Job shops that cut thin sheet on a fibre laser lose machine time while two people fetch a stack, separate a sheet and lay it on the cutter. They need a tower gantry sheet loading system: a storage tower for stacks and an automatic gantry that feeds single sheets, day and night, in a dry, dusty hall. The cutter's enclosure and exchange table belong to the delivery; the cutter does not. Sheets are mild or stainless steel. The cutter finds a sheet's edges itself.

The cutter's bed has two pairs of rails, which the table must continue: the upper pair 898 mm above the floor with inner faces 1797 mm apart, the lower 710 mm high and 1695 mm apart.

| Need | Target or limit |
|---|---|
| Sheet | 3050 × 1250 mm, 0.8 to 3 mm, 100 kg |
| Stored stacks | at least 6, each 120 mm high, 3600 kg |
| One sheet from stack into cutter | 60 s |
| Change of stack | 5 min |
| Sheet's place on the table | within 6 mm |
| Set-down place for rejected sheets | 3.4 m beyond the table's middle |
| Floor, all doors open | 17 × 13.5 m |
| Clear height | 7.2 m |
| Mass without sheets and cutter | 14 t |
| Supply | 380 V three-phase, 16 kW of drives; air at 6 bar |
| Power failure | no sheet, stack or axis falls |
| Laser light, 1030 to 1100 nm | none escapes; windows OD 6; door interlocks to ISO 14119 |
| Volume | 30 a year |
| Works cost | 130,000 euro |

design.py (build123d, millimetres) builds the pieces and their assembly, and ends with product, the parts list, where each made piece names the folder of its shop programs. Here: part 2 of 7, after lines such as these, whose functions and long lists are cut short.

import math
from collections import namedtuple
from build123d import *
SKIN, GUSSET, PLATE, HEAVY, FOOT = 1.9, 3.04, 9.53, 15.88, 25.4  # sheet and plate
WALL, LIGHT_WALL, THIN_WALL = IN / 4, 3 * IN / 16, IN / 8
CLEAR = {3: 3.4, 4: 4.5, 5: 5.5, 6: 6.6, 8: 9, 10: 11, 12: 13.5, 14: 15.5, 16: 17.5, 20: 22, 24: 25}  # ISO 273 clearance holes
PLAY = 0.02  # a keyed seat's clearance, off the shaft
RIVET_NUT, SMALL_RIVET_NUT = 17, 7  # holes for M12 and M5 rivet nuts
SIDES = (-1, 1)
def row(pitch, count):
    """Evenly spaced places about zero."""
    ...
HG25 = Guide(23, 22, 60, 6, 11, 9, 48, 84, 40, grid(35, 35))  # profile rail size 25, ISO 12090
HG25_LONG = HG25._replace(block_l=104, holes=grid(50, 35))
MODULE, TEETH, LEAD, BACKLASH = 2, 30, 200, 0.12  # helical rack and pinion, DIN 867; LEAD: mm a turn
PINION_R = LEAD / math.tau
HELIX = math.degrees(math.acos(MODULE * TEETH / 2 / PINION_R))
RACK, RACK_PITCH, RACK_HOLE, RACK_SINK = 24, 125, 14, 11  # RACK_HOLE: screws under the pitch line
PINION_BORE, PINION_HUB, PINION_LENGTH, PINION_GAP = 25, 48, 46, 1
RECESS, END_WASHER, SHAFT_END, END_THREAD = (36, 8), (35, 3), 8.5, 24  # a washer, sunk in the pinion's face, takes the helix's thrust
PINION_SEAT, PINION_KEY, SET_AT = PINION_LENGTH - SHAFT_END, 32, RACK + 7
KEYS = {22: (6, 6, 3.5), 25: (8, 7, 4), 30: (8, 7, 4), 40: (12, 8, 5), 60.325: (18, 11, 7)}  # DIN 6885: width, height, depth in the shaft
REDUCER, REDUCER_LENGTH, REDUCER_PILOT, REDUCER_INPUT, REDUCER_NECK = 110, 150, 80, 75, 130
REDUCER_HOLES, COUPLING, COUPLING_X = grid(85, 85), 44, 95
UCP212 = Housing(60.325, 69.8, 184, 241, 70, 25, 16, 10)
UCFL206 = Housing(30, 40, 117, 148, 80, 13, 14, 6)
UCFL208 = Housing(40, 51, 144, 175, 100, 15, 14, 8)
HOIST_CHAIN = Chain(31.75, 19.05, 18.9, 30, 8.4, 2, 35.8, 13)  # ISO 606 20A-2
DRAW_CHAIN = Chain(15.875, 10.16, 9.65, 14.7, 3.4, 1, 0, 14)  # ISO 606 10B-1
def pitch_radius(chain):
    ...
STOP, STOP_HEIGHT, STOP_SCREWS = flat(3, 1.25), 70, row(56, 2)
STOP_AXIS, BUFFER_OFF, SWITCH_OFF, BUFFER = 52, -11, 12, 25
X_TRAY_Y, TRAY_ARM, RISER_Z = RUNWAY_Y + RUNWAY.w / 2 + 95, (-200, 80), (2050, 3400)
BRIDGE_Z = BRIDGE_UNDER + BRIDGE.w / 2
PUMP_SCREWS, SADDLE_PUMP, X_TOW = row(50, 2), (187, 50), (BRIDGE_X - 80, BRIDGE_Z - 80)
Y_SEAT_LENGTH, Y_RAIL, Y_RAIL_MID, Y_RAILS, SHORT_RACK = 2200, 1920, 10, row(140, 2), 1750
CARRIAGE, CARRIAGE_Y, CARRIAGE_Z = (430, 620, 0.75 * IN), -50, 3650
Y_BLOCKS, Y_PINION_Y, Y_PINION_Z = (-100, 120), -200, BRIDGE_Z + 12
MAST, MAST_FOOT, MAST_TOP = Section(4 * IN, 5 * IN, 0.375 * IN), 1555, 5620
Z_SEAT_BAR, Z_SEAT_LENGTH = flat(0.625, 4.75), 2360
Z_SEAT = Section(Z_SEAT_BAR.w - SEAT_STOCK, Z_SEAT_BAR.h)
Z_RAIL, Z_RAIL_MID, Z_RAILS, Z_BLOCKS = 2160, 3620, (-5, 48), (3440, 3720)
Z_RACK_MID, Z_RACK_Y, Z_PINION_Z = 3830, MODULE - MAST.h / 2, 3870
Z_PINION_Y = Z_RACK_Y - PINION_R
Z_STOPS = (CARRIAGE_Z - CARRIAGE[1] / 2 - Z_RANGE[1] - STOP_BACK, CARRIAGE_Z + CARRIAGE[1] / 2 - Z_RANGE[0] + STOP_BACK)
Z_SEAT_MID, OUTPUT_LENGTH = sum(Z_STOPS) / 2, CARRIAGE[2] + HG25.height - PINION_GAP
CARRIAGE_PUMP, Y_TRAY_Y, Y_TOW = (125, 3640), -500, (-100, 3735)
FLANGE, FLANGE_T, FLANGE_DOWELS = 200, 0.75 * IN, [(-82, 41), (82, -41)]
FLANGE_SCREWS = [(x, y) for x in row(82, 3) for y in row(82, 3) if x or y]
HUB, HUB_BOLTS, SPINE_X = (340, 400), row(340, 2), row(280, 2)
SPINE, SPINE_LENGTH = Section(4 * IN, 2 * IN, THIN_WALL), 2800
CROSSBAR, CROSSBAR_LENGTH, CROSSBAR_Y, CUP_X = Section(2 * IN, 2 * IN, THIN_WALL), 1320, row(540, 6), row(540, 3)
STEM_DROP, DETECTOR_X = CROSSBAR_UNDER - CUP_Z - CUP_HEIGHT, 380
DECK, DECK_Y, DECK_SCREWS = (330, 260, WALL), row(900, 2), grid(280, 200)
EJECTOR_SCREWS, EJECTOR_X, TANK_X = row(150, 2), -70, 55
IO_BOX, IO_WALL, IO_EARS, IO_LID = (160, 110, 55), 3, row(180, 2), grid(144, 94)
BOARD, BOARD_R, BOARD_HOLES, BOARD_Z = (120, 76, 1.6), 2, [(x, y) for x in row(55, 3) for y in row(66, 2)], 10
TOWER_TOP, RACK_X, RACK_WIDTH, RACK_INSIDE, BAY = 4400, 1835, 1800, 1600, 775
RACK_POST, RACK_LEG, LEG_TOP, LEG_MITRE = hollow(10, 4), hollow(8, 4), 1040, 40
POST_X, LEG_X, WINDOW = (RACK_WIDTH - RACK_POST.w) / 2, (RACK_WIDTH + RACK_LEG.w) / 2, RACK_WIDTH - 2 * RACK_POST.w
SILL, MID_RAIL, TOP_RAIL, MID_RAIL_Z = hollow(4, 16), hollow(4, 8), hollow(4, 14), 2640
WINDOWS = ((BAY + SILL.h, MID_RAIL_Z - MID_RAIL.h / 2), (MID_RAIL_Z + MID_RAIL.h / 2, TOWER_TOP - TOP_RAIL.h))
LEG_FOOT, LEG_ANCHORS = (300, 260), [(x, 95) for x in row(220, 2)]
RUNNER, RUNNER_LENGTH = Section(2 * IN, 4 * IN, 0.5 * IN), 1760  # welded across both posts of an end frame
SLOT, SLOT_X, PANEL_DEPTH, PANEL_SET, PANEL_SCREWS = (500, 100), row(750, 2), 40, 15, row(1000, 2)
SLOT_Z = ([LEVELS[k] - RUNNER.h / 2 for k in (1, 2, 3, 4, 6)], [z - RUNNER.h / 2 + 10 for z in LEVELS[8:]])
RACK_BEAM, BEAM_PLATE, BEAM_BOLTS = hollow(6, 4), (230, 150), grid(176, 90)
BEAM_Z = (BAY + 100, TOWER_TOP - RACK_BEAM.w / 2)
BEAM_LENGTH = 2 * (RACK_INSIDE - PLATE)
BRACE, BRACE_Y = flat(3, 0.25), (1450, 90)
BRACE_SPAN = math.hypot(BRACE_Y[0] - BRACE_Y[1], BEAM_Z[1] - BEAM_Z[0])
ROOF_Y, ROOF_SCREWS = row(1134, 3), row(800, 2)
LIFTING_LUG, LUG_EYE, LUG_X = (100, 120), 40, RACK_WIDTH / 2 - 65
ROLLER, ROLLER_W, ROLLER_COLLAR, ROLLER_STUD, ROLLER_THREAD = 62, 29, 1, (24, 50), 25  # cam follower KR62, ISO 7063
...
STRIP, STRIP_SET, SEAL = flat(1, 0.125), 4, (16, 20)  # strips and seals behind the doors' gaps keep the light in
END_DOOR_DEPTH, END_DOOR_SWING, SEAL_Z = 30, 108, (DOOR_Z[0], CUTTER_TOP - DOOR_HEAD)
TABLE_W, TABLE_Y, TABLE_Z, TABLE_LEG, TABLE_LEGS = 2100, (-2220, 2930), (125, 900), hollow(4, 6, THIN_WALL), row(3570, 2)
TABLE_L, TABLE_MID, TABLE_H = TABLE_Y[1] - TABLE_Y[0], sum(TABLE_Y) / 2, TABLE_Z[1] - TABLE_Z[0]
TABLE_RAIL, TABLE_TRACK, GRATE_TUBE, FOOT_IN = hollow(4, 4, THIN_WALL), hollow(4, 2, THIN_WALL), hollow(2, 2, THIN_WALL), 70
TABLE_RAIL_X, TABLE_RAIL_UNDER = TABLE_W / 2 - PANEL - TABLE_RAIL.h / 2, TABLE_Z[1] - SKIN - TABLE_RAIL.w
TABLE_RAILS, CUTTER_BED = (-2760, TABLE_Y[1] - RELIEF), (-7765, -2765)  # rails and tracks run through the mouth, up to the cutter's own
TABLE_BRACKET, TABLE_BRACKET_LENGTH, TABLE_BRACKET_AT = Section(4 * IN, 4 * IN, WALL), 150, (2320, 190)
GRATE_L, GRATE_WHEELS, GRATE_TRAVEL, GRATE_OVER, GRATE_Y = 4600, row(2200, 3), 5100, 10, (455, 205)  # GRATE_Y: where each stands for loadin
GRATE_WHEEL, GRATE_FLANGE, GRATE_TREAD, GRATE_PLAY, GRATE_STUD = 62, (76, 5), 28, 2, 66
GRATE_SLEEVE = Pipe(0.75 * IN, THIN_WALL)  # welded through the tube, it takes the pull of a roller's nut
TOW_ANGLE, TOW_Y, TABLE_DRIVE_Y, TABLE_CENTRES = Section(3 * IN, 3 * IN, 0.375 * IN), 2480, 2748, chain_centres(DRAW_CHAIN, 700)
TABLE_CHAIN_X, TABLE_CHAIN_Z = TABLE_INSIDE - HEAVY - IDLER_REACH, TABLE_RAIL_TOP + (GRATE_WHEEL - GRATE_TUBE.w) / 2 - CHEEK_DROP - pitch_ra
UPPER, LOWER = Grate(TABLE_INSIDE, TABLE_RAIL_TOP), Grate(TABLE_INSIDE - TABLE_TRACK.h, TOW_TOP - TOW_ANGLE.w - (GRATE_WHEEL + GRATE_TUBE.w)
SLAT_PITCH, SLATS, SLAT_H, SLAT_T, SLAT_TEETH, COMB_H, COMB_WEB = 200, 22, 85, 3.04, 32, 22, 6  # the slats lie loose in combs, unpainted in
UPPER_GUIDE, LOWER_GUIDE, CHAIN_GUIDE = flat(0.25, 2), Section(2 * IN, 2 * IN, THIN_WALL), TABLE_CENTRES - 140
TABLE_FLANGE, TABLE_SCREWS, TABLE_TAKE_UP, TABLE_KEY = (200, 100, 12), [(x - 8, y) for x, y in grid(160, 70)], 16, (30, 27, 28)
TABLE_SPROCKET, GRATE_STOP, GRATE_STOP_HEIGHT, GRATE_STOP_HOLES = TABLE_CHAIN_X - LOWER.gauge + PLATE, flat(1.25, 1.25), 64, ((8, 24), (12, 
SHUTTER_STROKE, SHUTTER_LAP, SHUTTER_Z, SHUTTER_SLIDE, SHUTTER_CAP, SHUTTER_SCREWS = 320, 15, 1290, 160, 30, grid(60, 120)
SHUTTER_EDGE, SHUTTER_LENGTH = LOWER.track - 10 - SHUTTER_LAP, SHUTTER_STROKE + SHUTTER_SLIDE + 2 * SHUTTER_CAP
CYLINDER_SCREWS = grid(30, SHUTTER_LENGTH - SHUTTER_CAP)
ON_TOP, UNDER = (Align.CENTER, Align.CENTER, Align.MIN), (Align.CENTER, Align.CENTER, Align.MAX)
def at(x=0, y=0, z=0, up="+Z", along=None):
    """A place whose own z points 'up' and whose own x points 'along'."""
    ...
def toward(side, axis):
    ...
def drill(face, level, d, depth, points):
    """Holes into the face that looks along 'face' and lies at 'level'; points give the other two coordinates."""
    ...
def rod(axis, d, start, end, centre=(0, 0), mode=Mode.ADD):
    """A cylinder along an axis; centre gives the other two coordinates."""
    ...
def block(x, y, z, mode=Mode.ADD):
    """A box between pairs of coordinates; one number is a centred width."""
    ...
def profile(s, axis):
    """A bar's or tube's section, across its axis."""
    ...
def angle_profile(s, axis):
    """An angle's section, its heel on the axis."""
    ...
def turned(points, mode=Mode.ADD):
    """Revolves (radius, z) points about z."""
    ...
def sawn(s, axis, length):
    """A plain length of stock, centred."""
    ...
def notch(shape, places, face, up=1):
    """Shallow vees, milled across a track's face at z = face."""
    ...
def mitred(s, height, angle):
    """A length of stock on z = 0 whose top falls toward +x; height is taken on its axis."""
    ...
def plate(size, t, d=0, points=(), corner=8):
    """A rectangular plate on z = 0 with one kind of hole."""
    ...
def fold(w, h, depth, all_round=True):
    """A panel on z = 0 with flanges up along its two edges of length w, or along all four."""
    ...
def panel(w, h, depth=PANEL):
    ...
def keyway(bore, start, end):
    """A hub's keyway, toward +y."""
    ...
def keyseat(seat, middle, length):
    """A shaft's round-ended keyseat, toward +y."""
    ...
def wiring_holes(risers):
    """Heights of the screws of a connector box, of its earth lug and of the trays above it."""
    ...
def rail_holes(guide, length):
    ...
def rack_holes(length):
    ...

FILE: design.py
def make_carriage_plate():
    """Its own x is the bridge's y, its own y points up."""
    def own(places, pattern):
        return [(y - CARRIAGE_Y + a, z - CARRIAGE_Z + b) for y, z in places for a, b in pattern]

    t, drives = CARRIAGE[2], [(Y_PINION_Y, Y_PINION_Z), (Z_PINION_Y, Z_PINION_Z)]
    blocks = [(y, BRIDGE_Z + z) for y in Y_BLOCKS for z in Y_RAILS] + [(y, z) for y in Z_RAILS for z in Z_BLOCKS]
    with BuildPart() as p:
        Box(*CARRIAGE, align=ON_TOP)
        drill("+Z", t, REDUCER_PILOT, t, own(drives, [(0, 0)]))
        drill("+Z", t, CLEAR[8], t, own(drives, REDUCER_HOLES) + own([Y_TOW], [(0, 0)]))
        drill("+Z", t, CLEAR[6], t, own(blocks, HG25.holes))
        drill("+Z", t, 6, t, own([CARRIAGE_PUMP], [(a, 0) for a in PUMP_SCREWS]))
    return p.part


def make_mast():
    return sawn(MAST, "Z", MAST_TOP - MAST_FOOT)


def make_mast_seat():
    with BuildPart() as p:
        extrude(profile(Z_SEAT, "Z"), Z_SEAT_LENGTH / 2, both=True)
        drill("-X", -Z_SEAT.w / 2, 6, Z_SEAT.w, [(y, Z_RAIL_MID + z - Z_SEAT_MID) for y in Z_RAILS for z in rail_holes(HG25, Z_RAIL)])
        drill("-X", -Z_SEAT.w / 2, 6, Z_SEAT.w, [(Z_RACK_Y + RACK_HOLE, Z_RACK_MID + z - Z_SEAT_MID) for z in rack_holes(SHORT_RACK)])
        drill("-X", -Z_SEAT.w / 2, 8, Z_SEAT.w, [(y, z - Z_SEAT_MID) for y in STOP_SCREWS for z in Z_STOPS])
    return p.part


def make_mast_flange():
    with BuildPart() as p:
        Box(FLANGE, FLANGE, FLANGE_T, align=ON_TOP)
        drill("+Z", FLANGE_T, CLEAR[10], FLANGE_T, FLANGE_SCREWS)
        drill("+Z", FLANGE_T, 10, FLANGE_T, FLANGE_DOWELS)
    return p.part


def gear_outline():
    """The pinion's section at its lower face; half-way up a tooth points along -y."""
    slant = math.cos(math.radians(HELIX))
    pressure = math.atan(math.tan(math.radians(20)) / slant)
    base, tip, root = PINION_R * math.cos(pressure), PINION_R + MODULE, PINION_R - 1.25 * MODULE

    def half(r):
        roll = math.acos(min(base / r, 1))
        return (LEAD / TEETH - BACKLASH) / 4 / PINION_R + math.tan(pressure) - pressure - math.tan(roll) + roll

    def polar(r, a):
        return (r * math.cos(a), r * math.sin(a))

    radii = [base + (tip - base) * f for f in (0, 0.15, 0.4, 0.7, 1)]
    first, step = -math.pi / 2 - RACK / 2 * math.tan(math.radians(HELIX)) / PINION_R, math.tau / TEETH
    with BuildSketch() as shape:
        with BuildLine():
            for a in (first + k * step for k in range(TEETH)):
                Line(polar(root, a - half(base)), polar(base, a - half(base)))
                Spline(*[polar(r, a - half(r)) for r in radii])
                Line(polar(tip, a - half(tip)), polar(tip, a + half(tip)))
                Spline(*[polar(r, a + half(r)) for r in reversed(radii)])
                Polyline(polar(base, a + half(base)), polar(root, a + half(base)), polar(root, a + step - half(base)))
        make_face()
    return shape.sketch.face()


def make_pinion():
    twist = math.degrees(RACK * math.tan(math.radians(HELIX)) / PINION_R)
    teeth = Solid.extrude_linear_with_rotation(gear_outline(), (0, 0, 0), (0, 0, RACK), twist)
    with BuildPart() as p:
        add(teeth)
        rod("Z", PINION_HUB, RACK, PINION_LENGTH)
        r, (recess, floor) = PINION_BORE / 2, RECESS
        turned([(0, 0), (recess / 2, 0), (recess / 2, floor), (r, floor), (r, PINION_LENGTH - 1), (r + 1, PINION_LENGTH), (0, PINION_LENGTH)], Mode.SUBTRACT)
        keyway(PINION_BORE, 0, PINION_LENGTH)
        drill("+X", PINION_HUB / 2, 6, PINION_HUB / 2, [(0, SET_AT)])
    return p.part


# ================================================================ cross shafts
def stub_length(stub):
    return sum(length for _, length in stub.steps)


def stub_contour(stub):
    """(radius, z) from the outer end to the spigot's end, with a lead-in at each step."""
    points, z = [], 0
    for d, length in stub.steps:
        r = (d - PLAY * (d in KEYS)) / 2
        points += [(r - 1, z), (r, z + 1), (r, z + length)]
        z += length
    r = stub.tube.d / 2 - stub.tube.wall - 0.15
    return points + [(r, z), (r, z + SPIGOT - 1), (r - 1, z + SPIGOT)]


def stub_shaft(stub):
    with BuildPart() as p:
        turned([(0, 0), *stub_contour(stub), (0, stub_length(stub) + SPIGOT)])
        for key in stub.keys:
            keyseat(*key)
        if stub.tapped:
            drill("-Z", 0, 8, END_THREAD, [(0, 0)])
    return p.part


def shaft_tube(stub):
    return sawn(stub.tube, "Y", 2 * (stub.end - stub_length(stub)))


def make_bridge_stub():
    return stub_shaft(X_STUB)


def make_bridge_shaft():
    return shaft_tube(X_STUB)


def hoist_keys(k):
    start, end = HOIST_ENDS[k]
    return [(HOIST_SHAFT.d, y - start, length) for y, length in HOIST_KEYS if start < y < end]


def hoist_length(k):
    with BuildPart() as p:
        rod("Z", HOIST_SHAFT.d - PLAY, 0, HOIST_ENDS[k][1] - HOIST_ENDS[k][0])
        for key in hoist_keys(k):
            keyseat(*key)
    return p.part


def make_hoist_shaft():
    return hoist_length(0)


def make_far_hoist_shaft():
    return hoist_length(1)


def make_extractor_stub():
    return stub_shaft(DRAW_STUB)


def make_extractor_shaft():
    return shaft_tube(DRAW_STUB)


def make_axle_stub():
    return stub_shaft(AXLE_STUB)


def make_axle_drive_stub():
    return stub_shaft(AXLE_DRIVE_STUB)


def make_axle():
    return shaft_tube(AXLE_STUB)


# ================================================================ vacuum frame
def make_hub_plate():
    with BuildPart() as p:
        Box(*HUB, FLANGE_T, align=ON_TOP)
        drill("+Z", FLANGE_T, 10, FLANGE_T, FLANGE_SCREWS + FLANGE_DOWELS)
        drill("+Z", FLANGE_T, 8, FLANGE_T, [(x, y) for x in SPINE_X for y in HUB_BOLTS])
    return p.part


def make_spine():
    with BuildPart() as p:
        extrude(profile(SPINE, "Y"), SPINE_LENGTH / 2, both=True)
        for side, (screws, keyholes) in zip(SIDES, ((CROSSBAR_Y, HUB_BOLTS), (HUB_BOLTS, CROSSBAR_Y))):  # each screw is reached through the far wall
            drill(toward(side, "Z"), side * SPINE.w / 2, CLEAR[8], SPINE.wall, [(0, y) for y in screws])
            drill(toward(side, "Z"), side * SPINE.w / 2, 15, SPINE.wall, [(0, y) for y in keyholes])
        drill("+Z", SPINE.w / 2, SMALL_RIVET_NUT, SPINE.wall, [(0, d + y) for d in DECK_Y for x, y in DECK_SCREWS if x > 0])
    return p.part


def crossbar(stems):
    with BuildPart() as p:
        extrude(profile(CROSSBAR, "X"), CROSSBAR_LENGTH / 2, both=True)
        drill("+Z", CROSSBAR.h / 2, CLEAR[8], CROSSBAR.wall, [(x, 0) for x in SPINE_X])
        drill("-Z", -CROSSBAR.h / 2, CLEAR[20], CROSSBAR.wall, [(x, 0) for x in SPINE_X])  # for the nut and its socket
        drill("+Z", CROSSBAR.h / 2, CLEAR[20], CROSSBAR.h, [(x, 0) for x in stems])
    return p.part


def make_crossbar():
    return crossbar(CUP_X)


def make_peel_crossbar():
    return crossbar([*CUP_X, DETECTOR_X])


def make_vacuum_deck():
    with BuildPart() as p:
        add(plate(DECK[:2], DECK[2], CLEAR[5], DECK_SCREWS))
        drill("+Z", DECK[2], 5, DECK[2], [(x, y) for x in (EJECTOR_X, TANK_X) for y in EJECTOR_SCREWS])
    return p.part


def make_box_deck():
    with BuildPart() as p:
        add(plate(DECK[:2], DECK[2], CLEAR[5], DECK_SCREWS))
        drill("+Z", DECK[2], 5, DECK[2], [(x, 0) for x in IO_EARS])
    return p.part


def make_valve_board():
    return plate(BOARD[:2], BOARD[2], 3.2, BOARD_HOLES, BOARD_R)


# ================================================================ rack
def make_rack_post():
    """Its inner face is +y."""
    middle = (BAY + TOWER_TOP) / 2
    with BuildPart() as p:
        extrude(profile(RACK_POST, "Z"), (TOWER_TOP - BAY) / 2, both=True)
        drill("+Y", RACK_POST.h / 2, RIVET_NUT, WALL, [(x, z + dz - middle) for z in BEAM_Z for x, dz in BEAM_BOLTS])
    return p.part


def make_rack_leg():
    return mitred(RACK_LEG, LEG_TOP - HEAVY, LEG_MITRE)


def make_leg_cap():
    return plate((RACK_LEG.w / math.cos(math.radians(LEG_MITRE)) - WALL - 2, RACK_LEG.h - WALL), GUSSET, corner=RACK_LEG.r)


def make_leg_foot():
    with BuildPart() as p:
        add(plate(LEG_FOOT, HEAVY, CLEAR[20], LEG_ANCHORS, 15))
        drill("+Z", HEAVY, 5, HEAVY, [(GAP_SENSOR_X + x, GAP_SENSOR_Y) for x in SENSOR_SCREWS])
    return p.part


def frame_rail(s, faces):
    with BuildPart() as p:
        extrude(profile(s, "X"), WINDOW / 2, both=True)
        for side in faces:
            drill(toward(side, "Z"), side * s.h / 2, 6, s.wall, [(x, PANEL_SET + PANEL_DEPTH * 0.6 - s.w / 2) for x in PANEL_SCREWS])
    return p.part


def make_sill():
    return frame_rail(SILL, [1])


def make_mid_rail():
    return frame_rail(MID_RAIL, SIDES)


def make_top_rail():
    return frame_rail(TOP_RAIL, [-1])


def slotted_panel(k):
    low, high = WINDOWS[k]
    with BuildPart() as p:
        fold(WINDOW - 4, high - low, PANEL_DEPTH, all_round=False)
        with BuildSketch():
            with Locations(*[(x, z - (low + high) / 2) for x in SLOT_X for z in SLOT_Z[k]]):
                RectangleRounded(*SLOT, 6)
        extrude(amount=SKIN, mode=Mode.SUBTRACT)
        for side in SIDES:
            drill(toward(side, "Y"), side * (high - low) / 2, CLEAR[6], SKIN, [(x, PANEL_DEPTH * 0.6) for x in PANEL_SCREWS])
    return p.part


def make_lower_slotted_panel():
    return slotted_panel(0)


def make_upper_slotted_panel():
    return slotted_panel(1)


def runner_dips(side):
    return [side * (STORED_X + x - RACK_X) for x in PALLET_ROLLERS]


def runner(side):
    """The pallet rolls on z = 0, which looks down in its own frame."""
    with BuildPart() as p:
        extrude(angle_profile(RUNNER, "X"), RUNNER_LENGTH / 2, both=True)
        notch(RAMP, [-side * RUNNER_LENGTH / 2], 0, -1)
        notch(DIP, runner_dips(side), 0, -1)
    return p.part


def make_runner():
    return runner(1)


def make_near_runner():
    return runner(-1)


def make_lifting_lug():
    """Its origin is the eye; its own y points up."""
    w, h = LIFTING_LUG
    with BuildPart() as p:
        with BuildSketch():
            Circle(w / 2)
            Rectangle(w, h, align=(Align.CENTER, Align.MAX))
            Circle(LUG_EYE / 2, mode=Mode.SUBTRACT)
        extrude(amount=HEAVY)
    return p.part


def make_pallet_stop():
    return sawn(PALLET_STOP, "Z", PALLET_STOP_HEIGHT)


def rack_beam(front=(), back=(), roof=False):
    with BuildPart() as p:
        extrude(profile(RACK_BEAM, "Y"), BEAM_LENGTH / 2, both=True)
        for side, points in zip(SIDES, (front, back)):
            if points:
                drill(toward(side, "X"), side * RACK_BEAM.h / 2, RIVET_NUT, RACK_BEAM.wall, points)
        if roof:
            drill("+Z", RACK_BEAM.w / 2, 6, RACK_BEAM.wall, [(0, y + d) for y in ROOF_Y for d in ROOF_SCREWS])
    return p.part


def make_front_beam():
    return rack_beam(front=[(y + d, (RACK_BEAM.w - TOWER_TIE.h) / 2) for y in TOWER_TIE_Y for d in TOWER_TIE_BOLTS], roof=True)


def make_rear_beam():
    return rack_beam(back=[(s * BRACE_Y[1], 0) for s in SIDES], roof=True)


def make_bottom_beam():
    return rack_beam(back=[(s * BRACE_Y[0], 0) for s in SIDES])


def make_beam_plate():
    return plate(BEAM_PLATE, PLATE, CLEAR[12], BEAM_BOLTS)


def make_brace():
    with BuildPart() as p:
        extrude(profile(BRACE, "X"), BRACE_SPAN / 2 + 35, both=True)
        drill("+Z", BRACE.h / 2, CLEAR[12], BRACE.h, [(x, 0) for x in row(BRACE_SPAN, 2)])
    return p.part


def make_roof_sheet():
    return plate((RACK_WIDTH, ROOF_Y[2] - 2), SKIN, CLEAR[6], [(s * POST_X, y) for s in SIDES for y in ROOF_SCREWS], 3)


# ================================================================ pallets
def make_pallet_rib():
    return sawn(PALLET_TUBE, "Y", 2 * END_INSIDE)


def make_pallet_side():
    """Its outer side is +x."""
    with BuildPart() as p:
        extrude(profile(PALLET_TUBE, "Y"), END_INSIDE, both=True)
        drill("+Z", PALLET_TUBE.w / 2, SHEET_PIN.d + 0.45, PALLET_TUBE.wall, [(x - PALLET_SIDES[1], y) for x, y in SHEET_PINS if x > 0])
    return p.part


def make_pallet_end():
    """Its outer side is +y."""
    with BuildPart() as p:
        extrude(profile(PALLET_END, "X"), PALLET_W, both=True)
        for s in SIDES:
            split(bisect_by=Plane(Pos(s * END_HALF) * Rot(0, 0, s * END_MITRE) * at(up=toward(s, "X"))), keep=Keep.BOTTOM)
        drill("+Y", PALLET_END.w / 2, ROLLER_STUD[0], PALLET_END.w, [(x, PALLET_HANG + (ROLLER - PALLET_END.h) / 2) for x in PALLET_ROLLERS])
    return p.part


def roller_track(bar, length, end, dips=()):
    """It lies on z = 0; its ramp is at the given end."""
    with BuildPart() as p:
        Box(length, bar.w, bar.h, align=ON_TOP)
        notch(RAMP, [end * length / 2], bar.h)
        notch(DIP, dips, bar.h)
    return p.part


def make_lift_track():
    return roller_track(ROLLER_TRACK, LIFT_TRACK_LENGTH, 1)


def make_cart_track():
    return roller_track(CART_TRACK_BAR, CART_LENGTH, -1, CART_DIPS)


def make_catch():
    """Its origin is the dog's pin; the slot opens downward, so the lift hooks and unhooks it by a short rise and fall."""
    root, top = CATCH_REACH - PALLET_SIDES[1] - PALLET_TUBE.h / 2, LIFT_TRACK + PALLET_TOP - 10 - DOG_Z
    bottom, half, head = top + 20 - PALLET_TUBE.w, CATCH_HEAD[0] / 2, CATCH_HEAD[1]
    horn = [(CATCH_SLOT / 2, CATCH_ROOM), (CATCH_SLOT / 2, -CATCH_FLANK), (CATCH_MOUTH / 2, -CATCH_HORN), (half - 10, -CATCH_HORN), (half, bottom)]
    with BuildPart() as p:
        with BuildSketch():
            Polygon(*horn, (root, bottom), (root, top), (half, head), (15 - half, head), (-half, head - 15), *[(-x, y) for x, y in reversed(horn)], align=None)
            with Locations((0, CATCH_ROOM)):
                Circle(CATCH_SLOT / 2, mode=Mode.SUBTRACT)
        extrude(amount=PLATE)
    return p.part


def make_sheet_pin():
    return mitred(SHEET_PIN, PIN_FOOT + PIN_HEIGHT - SHEET_PIN.d / 2, PIN_MITRE)


def make_sheet_stop():
    return mitred(SHEET_STOP, PIN_HEIGHT - SHEET_STOP.w / 2, PIN_MITRE)


# ================================================================ lift portal and platform
def lift_post(top, wired=False):
    """It stands on z = 0; its inner face is +y."""
    with BuildPart() as p:
        extrude(profile(LIFT_POST, "Z"), top - FOOT)
        drill("+Y", LIFT_POST.h / 2, CLEAR[20], LIFT_POST.wall, [(0, IDLER_Z - FOOT)])
        if wired:
            drill("-Y", -LIFT_POST.h / 2, 6, LIFT_POST.wall, [(0, z - FOOT) for z in wiring_holes(RISER_Z)])
            drill("-X", -LIFT_POST.w / 2, 6, LIFT_POST.wall, [(LIFT_Y - SWITCH_Y - SWITCH_SET - SWITCH_REACH, z + dz - FOOT) for z in SWITCH_Z for dz in SWITCH_SCREWS])
        else:
            drill("+X", LIFT_POST.w / 2, VENT, LIFT_POST.wall, [(0, top - FOOT - drop) for drop in VENTS])
    return p.part


def make_near_lift_post():
    return lift_post(NEAR_POST_TOP)


def make_far_lift_post():
    return lift_post(FAR_POST_TOP, wired=True)


def make_wear_strip():
    return sawn(WEAR_STRIP, "Z", STRIP_Z[1] - STRIP_Z[0])


def make_guide_blade():
    return sawn(BLADE, "Z", BLADE_Z[1] - BLADE_Z[0])


def make_post_foot():
    return plate(POST_FOOT, FOOT, CLEAR[20], POST_ANCHORS, 20)


def make_idler_pad():
    return plate(IDLER_PAD, FOOT, 20, [(0, 0)])


def make_hoist_base():
    """A fork, open toward +y, through which the motor is lowered into the post."""
    with BuildPart() as p:
        add(plate(HOIST_BOX[:2], FOOT, 12, HOIST_FEET))
        with BuildSketch():
            with Locations((0, -LIFT_Y - HOIST_Y - MOTOR_ROOM / 2)):
                RectangleRounded(MOTOR_ROOM, HOIST_BOX[1], 15, align=(Align.CENTER, Align.MIN))
        extrude(amount=FOOT, mode=Mode.SUBTRACT)
    return p.part


def make_post_cap():
    return plate((STOOL_LENGTH, LIFT_POST.h), FOOT, 16, [(x, HOIST_BEARING_Y - LIFT_Y) for x in row(UCP212.span, 2)])


def make_head_beam():
    with BuildPart() as p:
        extrude(profile(HEAD_BEAM, "Y"), POST_INSIDE, both=True)
        drill("+X", HEAD_BEAM.h / 2, RIVET_NUT, WALL, [(y + d, (HEAD_BEAM.w - TOWER_TIE.h) / 2) for y in TOWER_TIE_Y for d in TOWER_TIE_BOLTS])
    return p.part


def make_floor_beam():
    with BuildPart() as p:
        extrude(profile(FLOOR_BEAM, "Y"), POST_INSIDE, both=True)
        drill("+Z", FLOOR_BEAM.w / 2, 5, FLOOR_BEAM.wall, [(0, HEIGHT_SENSOR_Y + y) for y in SENSOR_SCREWS])
    return p.part


def make_bearing_stool():
    with BuildPart() as p:
        extrude(profile(STOOL, "X"), STOOL_LENGTH / 2, both=True)
        drill("+Z", STOOL.h / 2, 16, STOOL.h, [(x, 0) for x in row(UCP212.span, 2)])
    return p.part


def make_tower_tie():
    return sawn(TOWER_TIE, "X", TIE_SPAN[1] - TIE_SPAN[0] - 2 * PLATE)


def make_tower_tie_plate():
    return plate(TOWER_TIE_PLATE, PLATE, CLEAR[12], [(x, 0) for x in TOWER_TIE_BOLTS])


def tapped_stud(s, length, thread, depth):
    """A short bar on z = 0 with a tapped hole in its top."""
    with BuildPart() as p:
        extrude(profile(s, "Z"), length)
        drill("+Z", length, thread, depth, [(0, 0)])
    return p.part


def make_buffer_stand():
    return tapped_stud(STAND, STAND_LENGTH, 12, STAND_LENGTH)


def make_buffer_pad():
    return tapped_stud(STAND, TOP_STAND, 12, TOP_STAND)


def make_switch_arm():
    with BuildPart() as p:
        extrude(angle_profile(SWITCH_ARM, "Z"), 25, both=True)
        drill("-Y", 0, 12, SWITCH_ARM.wall, [(SWITCH_REACH, 0)])
        drill("-X", 0, CLEAR[6], SWITCH_ARM.wall, [(SWITCH_REACH, z) for z in SWITCH_SCREWS])
    return p.part


SIDE_X = (LIFT_BACK_FACE + LIFT_FRONT) / 2
LIFT_Z = LIFT_DECK - LIFT_SIDE.h / 2

def lift_side(side):
    with BuildPart() as p:
        extrude(profile(LIFT_SIDE, "X"), LIFT_FRONT - SIDE_X, both=True)
        drill(toward(-side, "Y"), -side * LIFT_SIDE.w / 2, CLEAR[UCFL206.bolt], WALL, [(DRAW_X + x - SIDE_X, DRAW_Z - LIFT_Z) for x in row(UCFL206.span, 2)])
        drill("+Y", LIFT_SIDE.w / 2, ARM_PORT, LIFT_SIDE.w, [(s * ROLLER_X - SIDE_X, ROLLER_Z[0] + ECCENTRIC - LIFT_Z) for s in SIDES])
    return p.part


def make_near_lift_side():
    return lift_side(-1)


def make_far_lift_side():
    return lift_side(1)


def make_nut_plate():
    return plate(NUT_PLATE, HEAVY, UCFL206.bolt, [(x, 0) for x in row(UCFL206.span, 2)], 4)


def make_lift_back():
    with BuildPart() as p:
        extrude(profile(LIFT_BACK, "Y"), LIFT_HALF, both=True)
        for side, d in zip(SIDES, (18, CLEAR[10])):  # the gearmotor's screws are reached through the outer wall
            drill(toward(side, "X"), side * LIFT_BACK.h / 2, d, LIFT_BACK.wall, [(DRAW_MOTOR_Y + y, DRAW_Z - LIFT_BACK_Z) for y in WORM_BACK_HOLES])
    return p.part


def make_side_cap():
    return plate(SIDE_CAP, GUSSET, corner=LIFT_SIDE.r - WALL / 2)


def make_lift_cross():
    with BuildPart() as p:
        extrude(profile(LIFT_CROSS, "Y"), LIFT_INSIDE, both=True)
        drill("+Z", LIFT_CROSS.w / 2, 5, LIFT_CROSS.wall, [(0, LIFT_BOX_Y + y) for y in LIFT_BOX_SCREWS])
    return p.part


def make_dock_pin():
    with BuildPart() as p:
        turned([(0, 0), (DOCK_PIN.d / 2, 0), (DOCK_PIN.d / 2, DOCK_LENGTH - DOCK_TAPER), (DOCK_TIP / 2, DOCK_LENGTH), (0, DOCK_LENGTH)])
    return p.part


def make_lift_cheek():
    """Its own y points up from the lift's underside; it carries two rollers on each side of the post."""
    def own(points):
        return [(x, z - LIFT_UNDER) for x, z in points]

    with BuildPart() as p:
        with BuildSketch() as shape:
            with Locations((CHEEK[0], 0)):
                Rectangle(CHEEK[1] - CHEEK[0], CHEEK_TOP - LIFT_UNDER, align=(Align.MIN, Align.MIN))
            fillet(shape.vertices().group_by(Axis.X)[-1].sort_by(Axis.Y)[-1], CHEEK_ROUND)
            fillet([shape.vertices().group_by(Axis.X)[-1].sort_by(Axis.Y)[0], *shape.vertices().group_by(Axis.X)[0]], 12)
        extrude(amount=FOOT)
        drill("+Z", FOOT, CLEAR[24], FOOT, own([(s * ROLLER_X, z + ECCENTRIC) for s in SIDES for z in ROLLER_Z]))
        drill("+Z", FOOT, CLEAR[12], FOOT, own([(x, SAFETY_Z + z) for x, z in SAFETY_SCREWS]))
        drill("+Z", FOOT, CLEAR[8], FOOT, own([LIFT_TOW]))
    return p.part


def make_slack_tab():
    return cross_tapped(SLACK_TAB, SLACK_TAB_LENGTH, [(12, SLACK_AXIS)])


def make_roller_arm():
    """Its bolt is on the axis and the roller beside it, so that turning the arm by its cross hole takes up the play."""
    (stud, length), roller = ROLLER_STUD, [(ECCENTRIC, 0)]
    with BuildPart() as p:
        extrude(profile(ROLLER_ARM, "Z"), ARM_LENGTH)
        drill("-Z", 0, 24, 40, [(0, 0)])
        drill("+Z", ARM_LENGTH, stud, length + 6, roller)
        drill("+Z", ARM_LENGTH, STUD_SEAT, length - ROLLER_THREAD + 1, roller)
        drill("+Y", ROLLER_ARM.d / 2, 9, 15, [(0, 48)])
    return p.part


def make_pad_arm():
    return tapped_stud(PAD, PAD_ARM, 6, 20)


def make_guide_pad():
    with BuildPart() as p:
        extrude(profile(PAD, "Z"), PAD_T)
        with Locations((0, 0, PAD_T)):
            CounterSinkHole(CLEAR[6] / 2, 7.72, counter_sink_angle=90)
    return p.part


def make_chain_anchor():
    """Its own y points outward from the cheek; an anchor bolt passes through its nose."""
    (heel, toe), (nose, width), y = ANCHOR_FOOT, ANCHOR_NOSE, CHAIN_Y - CHEEK_FACE
    with BuildPart() as p:
        with BuildSketch():
            Polygon((heel, 0), (toe, 0), (toe, y - width / 2), (heel + 20, y + width / 2), (nose, y + width / 2), (nose, y - width / 2), (heel, y - width / 2), align=None)
        extrude(amount=ANCHOR_T)
        drill("+Z", ANCHOR_T, CLEAR[20], ANCHOR_T, [(pitch_radius(HOIST_CHAIN), y)])
    return p.part


def make_back_guard():
    with BuildPart() as p:
        extrude(profile(GUARD, "X"), LIFT_HALF, both=True)
        for d, off in ((8, BUFFER_OFF), (12, SWITCH_OFF)):
            drill("+Y", GUARD.w / 2, d, GUARD.w, [(s * DRAW_Y + off, GUARD_AXIS - GUARD.h / 2) for s in SIDES])
    return p.part


def make_side_guide():
    return sawn(GUARD, "X", GUIDE_ENDS[1] - GUIDE_ENDS[0])


def make_dog_bed():
    """It carries a dog's rail and the chain's upper strand; its own y points outward from the chain."""
    rear, front, (edge, neck), side = DRAW_X + 55, DRAW_X + DRAW_CENTRES - 55, BED_SEAT, LIFT_INSIDE - DRAW_Y
    with BuildPart() as p:
        with BuildSketch():
            Polygon((LIFT_BACK_FACE, IDLER_REACH), (rear, IDLER_REACH), (rear, edge), (front, edge), (front, IDLER_REACH), (LIFT_FRONT, IDLER_REACH),
                    (LIFT_FRONT, side), (DRAW_X + WORM, side), (DRAW_X + WORM, neck - 1), (LIFT_BACK_FACE, neck - 1), align=None)
        extrude(amount=BED_PLATE)
        block((LIFT_BACK_FACE, LIFT_FRONT), BED_SEAT, (BED_T, BED_PLATE), Mode.SUBTRACT)
        drill("+Z", BED_T, 6, BED_T, [(DOG_RAIL_X + x, DOG_RAIL_Y - DRAW_Y) for x in rail_holes(HG25, DOG_RAIL)])
        drill("+Z", BED_PLATE, 12, BED_PLATE, [(DOG_SWITCH_X, DOG_STOP_Y - DRAW_Y)])
    return p.part


def make_near_dog_bed():
    return mirror(make_dog_bed(), Plane.XZ)


def make_dog():
    """Its origin is its pin; its tail meets the rear buffer and switch."""
    with BuildPart() as p:
        block(DOG_ENDS, DOG.w, DOG.h)
        drill("+Y", DOG.w / 2, DOG_PIN, DOG.w, [(0, 0)])
    return p.part


def make_dog_cheek():
    """Two of them straddle the chain in place of a connecting link; the origin lies between the link's pins, and own y points up."""
    length, height, t = DOG_CHEEK
    with BuildPart() as p:
        block(length, (CHEEK_DROP - height, CHEEK_DROP), (0, t))
        drill("+Z", t, CHAIN_PIN[0] - PLAY, t, [(x, 0) for x in row(DRAW_CHAIN.pitch, 2)])
    return p.part


def cross_tapped(s, length, holes):
    """A short bar on z = 0 with tapped holes along x; each is (thread, height)."""
    with BuildPart() as p:
        extrude(profile(s, "Z"), length)
        for d, z in holes:
            drill("+X", s.w / 2, d, s.w, [(0, z)])
    return p.part


def make_dog_stop():
    return cross_tapped(DOG_STOP, DOG_STOP_HEIGHT, [(8, DOG_STOP_AXIS)])


def make_jack_lug():
    return cross_tapped(JACK_LUG, JACK_LUG_LENGTH, [(8, JACK_AXIS)])


def make_dog_slide():
    """Its own y points outward."""
    return plate(SLIDE[:2], SLIDE[2], CLEAR[6], [(x, DOG_RAIL_Y - SLIDE_Y + y) for x, y in HG25_LONG.holes], 3)


def make_dog_lug():
    return sawn(DOG_LUG, "Z", DOG_LUG_LENGTH)


def make_idler_bracket():
    """Its origin is the idler, whose bolt is clamped in the slot; its own y points up."""
    with BuildPart() as p:
        foot = LIFT_UNDER + LIFT_CROSS.w - DRAW_Z
        block((-12 - JACK_BACK - JACK_LUG.w / 2, IDLER_SLOT + 22), (foot, BED_TOP - BED_T - DRAW_Z), (0, HEAVY))
        block((LIFT_CROSS_X[1] - LIFT_CROSS.h / 3 - DRAW_X - DRAW_CENTRES, 0), (foot, foot + 24), (0, HEAVY))
        with BuildSketch():
            with Locations((IDLER_SLOT / 2, 0)):
                SlotCenterToCenter(IDLER_SLOT, CLEAR[12])
        extrude(amount=HEAVY, mode=Mode.SUBTRACT)
    return p.part


# ================================================================ cart and rails
def floor_rail(k):
    with BuildPart() as p:
        extrude(profile(FLOOR_RAIL, "X"), RAIL_LENGTH / 2, both=True)
        drill("+Z", FLOOR_RAIL.h / 2, 8, FLOOR_RAIL.h, [(RAIL_STOPS[k] - RAIL_X[k], y) for y in STOP_SCREWS])
    return p.part


def make_tower_rail():
    return floor_rail(0)


def make_gantry_rail():
    return floor_rail(1)


def make_sole_plate():
    return plate(SOLE, HEAVY, CLEAR[16], [(0, y) for y in SOLE_ANCHORS])


def make_cart_runner():
    return sawn(CART_RUNNER, "X", CART_INSIDE)


def make_cart_beam():
    return sawn(CART_BEAM, "Y", 2 * LIFT_HALF)


def make_cart_leg():
    """One side of a leg. Its origin is the axle, which goes in from below; its own y points up."""
    with BuildPart() as p:
        with BuildSketch() as shape:
            with Locations((0, LEG_BOTTOM - AXLE_Z)):
                Rectangle(CART_LEG, LEG_HEAD - LEG_BOTTOM, align=(Align.CENTER, Align.MIN))
            fillet(shape.vertices().group_by(Axis.Y)[0], 15)
            with Locations((0, -WHEEL / 2)):
                SlotCenterToCenter(WHEEL, LEG_SLOT, rotation=90, mode=Mode.SUBTRACT)
            with PolarLocations(UCFL208.span / 2, 2, 90 - BEARING_TILT):
                Circle(UCFL208.bolt / 2, mode=Mode.SUBTRACT)
        extrude(amount=HEAVY)
    return p.part


def make_leg_web():
    return plate((FORK - 2 * HEAVY, LEG_HEAD - WEB_BOTTOM), LEG_WEB, corner=2)


def make_leg_head():
    return plate((CART_LEG, FORK), WALL, corner=3)


def make_cart_brace():
    return sawn(CART_BRACE, "Y", 2 * WHEEL_MID - FORK)


def make_cart_strut():
    return sawn(CART_BRACE, "X", 2 * AXLE_X[1] - CART_BRACE.h)


def make_motor_pad():
    with BuildPart() as p:
        extrude(profile(MOTOR_PAD, "X"), WORM - 1, both=True)
        drill("+Z", MOTOR_PAD.h / 2, CLEAR[14], MOTOR_PAD.h, [(x, CART_MOTOR_Y - y - MOTOR_PAD_Y) for x, y in WORM_TOP_HOLES])  # the screws float in them
    return p.part


def make_dock_eye():
    """Its origin is the eye, which is long across the rails."""
    tail = AXLE_X[0] - CART_BRACE.h / 2 + DOCK_LAP - DOCK_X
    with BuildPart() as p:
        with BuildSketch():
            with Locations((-DOCK_EYE / 2, 0)):
                RectangleRounded(DOCK_EYE / 2 + tail, DOCK_EYE, 15, align=(Align.MIN, Align.CENTER))
            SlotCenterToCenter(8, DOCK_PIN.d + 1, rotation=90, mode=Mode.SUBTRACT)
        extrude(amount=HEAVY)
    return p.part


WHEEL_CONTOUR = [(WHEEL_FLANGE / 2 - 2, 0), (WHEEL_FLANGE / 2, 2), (WHEEL_FLANGE / 2, FLANGE_W - 3), (WHEEL / 2, FLANGE_W), (WHEEL / 2, FLANGE_W + TREAD_W - 2),
                 (WHEEL / 2 - 2, FLANGE_W + TREAD_W), (WHEEL_HUB / 2, FLANGE_W + TREAD_W), (WHEEL_HUB / 2, WHEEL_LENGTH - 1), (WHEEL_HUB / 2 - 1, WHEEL_LENGTH)]


def make_wheel():
    with BuildPart() as p:
        turned([(21, 0), *WHEEL_CONTOUR, (21, WHEEL_LENGTH), (20, WHEEL_LENGTH - 1), (20, 1)])
        keyway(40, 0, WHEEL_LENGTH)
        drill("+X", WHEEL_HUB / 2, 10, WHEEL_HUB / 2, [(0, WHEEL_LENGTH - WHEEL_HUB_W / 2)])
    return p.part


# ================================================================ enclosure: a panel's own x lies level, its own y points up
def cleat_holes(bars):
    """Each bar's cleats point toward the enclosure's middle."""
    return [(y - math.copysign(d, y), 0) for y in bars for d in CLEAT_SCREWS]


def make_base_side():
    """Its inner side is +x."""
    with BuildPart() as p:
        extrude(profile(BASE_TUBE, "Y"), CUTTER_L / 2, both=True)
        drill("-Z", -BASE_TUBE.w / 2, CLEAR[16], WALL, [(0, y) for y in LEVELLER_Y])
        drill("+X", BASE_TUBE.h / 2, 8, WALL, cleat_holes(BASE_END_Y))
    return p.part


def make_wall_plate():
    """Its inner side is +x."""
    with BuildPart() as p:
        extrude(profile(WALL_PLATE, "Y"), (SEAMS[-1] - SEAMS[0]) / 2, both=True)
        drill("+X", WALL_PLATE.h / 2, 8, WALL_PLATE.h, cleat_holes([y - BAY_Y[2] for y in ROOF_BAR_Y]))
    return p.part


def make_cleat():
    """Its origin is the end of its bar."""
    length, height, t = CLEAT
    with BuildPart() as p:
        block((-height / 2, length - height / 2), height, (0, t))
        drill("+Z", t, CLEAR[8], t, [(x, 0) for x in CLEAT_SCREWS])
    return p.part


def make_leveller_pad():
    return plate(LEVELLER_PAD, HEAVY, 16, [(0, 0)], 4)


def make_base_end():
    return sawn(BASE_TUBE, "X", CUTTER_W - 2 * (BASE_TUBE.h + CLEAT[2]))


def make_roof_bar():
    """An angle; the roof lies on its face z = 0."""
    with BuildPart() as p:
        extrude(angle_profile(ROOF_BAR, "X"), ROOF_HALF - WALL_PLATE.h - CLEAT[2], both=True)
        drill("-Z", 0, 5, ROOF_BAR.wall, [(middle + x, ROOF_BAR.w / 2 + y - math.copysign(BAY_W / 2, y)) for middle in row(ROOF_HALF, 2) for x, y in ROOF_PANEL_SCREWS])
    return p.part


def make_jamb_panel():
    return panel(SEAMS[1] - SEAMS[0], WALL_H)


def make_door_head():
    return panel(DOOR_W, DOOR_HEAD)


def make_side_panel():
    return panel(SEAMS[3] - SEAMS[2], WALL_H - SKIRT)


def make_skirt():
    return panel(SEAMS[4] - SEAMS[2], SKIRT)


def make_console_panel():
    with BuildPart() as p:
        fold(SEAMS[5] - SEAMS[4], WALL_H, PANEL)
        with BuildSketch():
            with Locations((0, CONSOLE_Z - WALL_Z)):
                RectangleRounded(*HATCH, 20)
        extrude(amount=SKIN, mode=Mode.SUBTRACT)
        drill("+Z", SKIN, SMALL_RIVET_NUT, SKIN, [(x, CONSOLE_Z - WALL_Z + y) for x, y in COVER_SCREWS])
    return p.part


def make_hatch_cover():
    with BuildPart() as p:
        add(plate(COVER, SKIN, CLEAR[5], COVER_SCREWS))
        drill("+Z", SKIN, 16.5, SKIN, COVER_GLANDS)
    return p.part


def make_corner_panel():
    return panel(SEAMS[6] - SEAMS[5], WALL_H)


def make_rear_panel():
    return panel(BAY_W, WALL_H)


def make_roof_panel():
    return plate((ROOF_HALF, BAY_W - 2), SKIN, CLEAR[6], ROOF_PANEL_SCREWS, 3)


def make_mouth_panel():
    return panel((CUTTER_W - MOUTH[0]) / 2, WALL_H)


def make_lintel():
    middle = SHUTTER_Z + (SHUTTER_STROKE - CUTTER_TOP - MOUTH[1]) / 2
    with BuildPart() as p:
        fold(MOUTH[0], CUTTER_TOP - MOUTH[1], PANEL)
        drill("+Z", SKIN, CLEAR[6], SKIN, [(x, middle + y) for x, y in CYLINDER_SCREWS])
    return p.part


def both_sides(half):
    """A symmetric outline from the corners of its right half."""
    return half + [(-x, y) for x, y in reversed(half)]


def make_mouth_plate():
    """It closes the mouth round the rails and the way of the grates; its own y is the height above the floor"""
    sill, head = SHUTTER_EDGE + SHUTTER_LAP, SHUTTER_EDGE + SHUTTER_STROKE
    steps = [(LOWER.gauge - 10, sill), (UPPER.gauge + 4, LOWER.track - TABLE_TRACK.w - 4), (UPPER.gauge + TABLE_RAIL.h + 4, TABLE_RAIL_UNDER - 4), (UPPER.gauge + GRATE_TREAD + 4, UPPER.track + 4)]
    half = [corner for (x, low), high in zip(steps, [z for _, z in steps[1:]] + [head]) for corner in ((x, low), (x, high))]
    with BuildPart() as p:
        with BuildSketch():
            Polygon(*both_sides([(MOUTH[0] / 2 + 30, CUTTER_BASE), (MOUTH[0] / 2 + 30, MOUTH[1] + 30)]), align=None)
            Polygon(*both_sides(half), align=None, mode=Mode.SUBTRACT)
        extrude(amount=SKIN)
    return p.part


def make_shutter():
    """Its tongue drops between the rails; its own y is the height above the floor"""
    tongue, wing, top = LOWER.gauge - 4, UPPER.gauge + GRATE_TREAD + 4 + SHUTTER_LAP, SHUTTER_EDGE + SHUTTER_STROKE + SHUTTER_LAP
    with BuildPart() as p:
        with BuildSketch():
            Polygon(*both_sides([(tongue, SHUTTER_EDGE), (tongue, UPPER.track + 3), (wing, UPPER.track + 3), (wing, top), (350, top), (60, SHUTTER_Z + SHUTTER_SLIDE / 2)]), align=None)
        extrude(amount=GUSSET)
        drill("+Z", GUSSET, CLEAR[6], GUSSET, [(x, SHUTTER_Z + y) for x, y in SHUTTER_SCREWS])
    return p.part


def make_pillar():
    return panel(PILLAR, WALL_H, PILLAR_DEPTH)


def make_pillar_rib():
    return panel(PILLAR_RIB[0], WALL_H, PILLAR_RIB[1])


def make_corner_trim():
    return sawn(CORNER_TRIM, "Z", WALL_H)


def make_header():
    return panel(END_GAP, CUTTER_TOP - END_DOOR_TOP, PILLAR_DEPTH)


def make_end_door():
    with BuildPart() as p:
        fold(*END_DOOR, END_DOOR_DEPTH)
        drill("+Z", SKIN, CLEAR[5], SKIN, [(x, (END_DOOR_TOP - CUTTER_BASE) / 2 - LOCK_PLATE) for x in LOCK_SCREWS])
    return p.part


def make_jamb_strip():
    return sawn(STRIP, "Z", END_DOOR_TOP - CUTTER_BASE - STRIP.w - 4)


def make_head_strip():
    return sawn(STRIP, "Z", END_GAP)


def make_seal_strip():
    return sawn(STRIP, "Z", SEAL_Z[1] - SEAL_Z[0])


def lock_plate(reach):
    """Its origin lies between the screws; it is welded on at +y."""
    with BuildPart() as p:
        block(LOCK[0] + 10, (-25, reach), (0, PLATE))
        drill("+Z", PLATE, CLEAR[6], PLATE, [(x, 0) for x in LOCK_SCREWS])
    return p.part


def make_lock_plate():
    return lock_plate(LOCK_PLATE)


def make_lock_tab():
    return lock_plate(LOCK_TAB)


def make_pull():
    length, height, d = PULL
    with BuildPart() as p:
        with BuildLine(Plane.XZ):
            FilletPolyline((-length / 2, 0), (-length / 2, height), (length / 2, height), (length / 2, 0), radius=1.5 * d)
        with BuildSketch(Plane((-length / 2, 0, 0))):
            Circle(d / 2)
        sweep()
    return p.part


def make_door_upper():
    with BuildPart() as p:
        fold(DOOR_W - DOOR_STILE, DOOR_Z[1] - DOOR_SPLIT, PANEL)
        with BuildSketch():
            with Locations((0, PANE_Z - (DOOR_Z[1] + DOOR_SPLIT) / 2)):
                RectangleRounded(*PANE, PANE_R)
                with Locations(*PANE_SCREWS):
                    Circle(CLEAR[5] / 2)
        extrude(amount=SKIN, mode=Mode.SUBTRACT)
    return p.part


def make_door_lower():
    return panel(DOOR_W - DOOR_STILE, DOOR_SPLIT - DOOR_Z[0])


def make_door_stile():
    return panel(DOOR_STILE, DOOR_Z[1] - DOOR_Z[0])


def make_pane():
    return plate((PANE[0] + 60, PANE[1] + 60), PANE_T, CLEAR[6], PANE_SCREWS, PANE_R + 30)


def make_pane_trim():
    with BuildPart() as p:
        with BuildSketch():
            RectangleRounded(PANE[0] + 2 * TRIM, PANE[1] + 2 * TRIM, PANE_R + TRIM)
            RectangleRounded(*PANE, PANE_R, mode=Mode.SUBTRACT)
        extrude(amount=SKIN)
        drill("+Z", SKIN, CLEAR[5], SKIN, PANE_SCREWS)
    return p.part


def make_handrail():
    return sawn(HANDRAIL, "Y", DOOR_W)


def make_door_keel():
    return sawn(KEEL, "Y", DOOR_W - 20)


def make_door_guide():
    """A fork on the base, in which the door's keel runs; its origin is the middle of the keel's underside."""
    with BuildPart() as p:
        with BuildSketch():
            with Locations((-18, -4)):
                Rectangle(18 + NEAR_X - KEEL_X, 40, align=(Align.MIN, Align.CENTER))
            with Locations((0, 16)):
                RectangleRounded(KEEL.h + 3, 40, 2, mode=Mode.SUBTRACT)
        extrude(amount=HEAVY)
    return p.part


def make_magnet_plate():
    return plate(MAGNET_PLATE, PLATE, 6, [(x, MAGNET_PLATE[1] / 2 - MAGNET_DROP) for x in MAGNET_X], 4)


def make_door_cap():
    with BuildPart() as p:
        extrude(profile(DOOR_CAP, "Y"), DOOR_W / 2 - 10, both=True)
        drill("+Z", DOOR_CAP.w / 2, CLEAR[8], DOOR_CAP.w, [(TRACK_X - DOOR_X - 4 - DOOR_CAP.h / 2, y + d) for y in TROLLEYS for d in row(60, 2)])
    return p.part


def make_track_bar():
    with BuildPart() as p:
        extrude(profile(TRACK_BAR, "Y"), TRACK / 2, both=True)
        drill("+Z", TRACK_BAR.w / 2, 6, TRACK_BAR.w, [(0, y) for y in TRACK_SCREWS])
    return p.part


def make_console():
    with BuildPart() as p:
        fold(*CONSOLE)
        block(SCREEN[0] - 30, (SCREEN_Z - SCREEN[1] / 2 + 15, SCREEN_Z + SCREEN[1] / 2 - 15), 2 * SKIN, Mode.SUBTRACT)
        drill("+Z", SKIN, 22.5, SKIN, [(x, BUTTON_Z) for x in BUTTONS])  # IEC 60947 button holes
        drill("+Z", SKIN, SCREEN_HOLE, SKIN, [(x, SCREEN_Z + y) for x, y in SCREEN_STUDS])
    return p.part


def make_button_plate():
    return plate(BUTTON_PLATE, SKIN, 22.5, [(x, 0) for x in BUTTONS])


def make_table_rail():
    return sawn(TABLE_RAIL, "Y", TABLE_RAILS[1] - TABLE_RAILS[0])


def make_table_track():
    return sawn(TABLE_TRACK, "Y", TABLE_RAILS[1] - TABLE_RAILS[0])


def make_table_bracket():
    with BuildPart() as p:
        extrude(angle_profile(TABLE_BRACKET, "Y"), TABLE_BRACKET_LENGTH / 2, both=True)
    return p.part


def make_upper_chain_guide():
    return sawn(UPPER_GUIDE, "Y", CHAIN_GUIDE)


def make_lower_chain_guide():
    with BuildPart() as p:
        extrude(angle_profile(LOWER_GUIDE, "Y"), CHAIN_GUIDE / 2, both=True)
    return p.part


def make_table_idler_pad():
    return plate((100, 60), HEAVY, 12, [(0, 0)], 4)


def make_drive_plate():
    """Its origin is the gearmotor's shaft, which moves toward +x to take up the chain; its own y points up."""
    with BuildPart() as p:
        block((-TABLE_FLANGE[0] / 2 - JACK_BACK - JACK_LUG.w / 2, TABLE_FLANGE[0] / 2 + TABLE_TAKE_UP), (LOWER.track - 80 - TABLE_CHAIN_Z, TABLE_FLANGE[1] / 2), (0, PLATE))
        with BuildSketch():
            with Locations((TABLE_TAKE_UP / 2, 0)):
                SlotCenterToCenter(TABLE_TAKE_UP, 44)
        extrude(amount=PLATE, mode=Mode.SUBTRACT)
        drill("+Z", PLATE, 8, PLATE, [(-x, y) for x, y in TABLE_SCREWS])
    return p.part


def make_grate_stop():
    return cross_tapped(GRATE_STOP, GRATE_STOP_HEIGHT, GRATE_STOP_HOLES)


def make_table_leg():
    return sawn(TABLE_LEG, "Z", TABLE_RAIL_UNDER - LEVELLER - HEAVY)


def make_table_foot():
    return plate((TABLE_LEG.w + FOOT_IN - 10, TABLE_LEG.h), HEAVY, 16, [(FOOT_IN / 2 + 5, 0)])


def make_table_cross():
    return sawn(TABLE_RAIL, "X", 2 * TABLE_RAIL_X - TABLE_LEG.w)


def make_table_side():
    with BuildPart() as p:
        fold(TABLE_L / 2 - PANEL, TABLE_H - 2 * (SKIN + TABLE_RAIL.r), PANEL)  # its top flange meets the flat of the rail
        with BuildSketch():
            with Locations((TABLE_LEGS[1] - (TABLE_L / 2 - PANEL) / 2, 0)):
                RectangleRounded(TABLE_LEG.h + 20, 500, 20)
        extrude(amount=SKIN, mode=Mode.SUBTRACT)
    return p.part


def make_table_end():
    return panel(TABLE_W, TABLE_H)


def grate_half(grate):
    """From a grate's middle to the inner face of its side."""
    return grate.gauge - 2 * GRATE_PLAY - GRATE_FLANGE[1] - GRATE_TUBE.h


def make_grate_side():
    with BuildPart() as p:
        extrude(profile(GRATE_TUBE, "Y"), GRATE_L / 2, both=True)
        drill("+X", GRATE_TUBE.h / 2, GRATE_SLEEVE.d, GRATE_TUBE.h, [(y, 0) for y in GRATE_WHEELS])
    return p.part


def make_grate_sleeve():
    return sawn(GRATE_SLEEVE, "Z", GRATE_TUBE.h)


def make_grate_end():
    return sawn(GRATE_TUBE, "X", 2 * grate_half(UPPER))


def make_lower_grate_end():
    return sawn(GRATE_TUBE, "X", 2 * grate_half(LOWER))


def make_tow_angle():
    with BuildPart() as p:
        extrude(angle_profile(TOW_ANGLE, "Y"), DOG_CHEEK[0] / 2 + 6, both=True)
    return p.part


def make_tow_cheek():
    return make_dog_cheek()


def make_slat_holder():
    """Two stand on each side of a grate; its own y points up."""
    with BuildPart() as p:
        with BuildSketch():
            Rectangle(SLAT_PITCH * SLATS / 2, COMB_H, align=(Align.CENTER, Align.MIN))
            with Locations(*[(x, COMB_WEB) for x in row(SLAT_PITCH, SLATS // 2)]):
                Rectangle(SLAT_T + 0.4, COMB_H, align=(Align.CENTER, Align.MIN), mode=Mode.SUBTRACT)
        extrude(amount=GUSSET)
    return p.part


def make_grate_cap():
    return plate((GRATE_TUBE.w - GRATE_TUBE.wall, GRATE_TUBE.h - GRATE_TUBE.wall), GUSSET, corner=GRATE_TUBE.r)
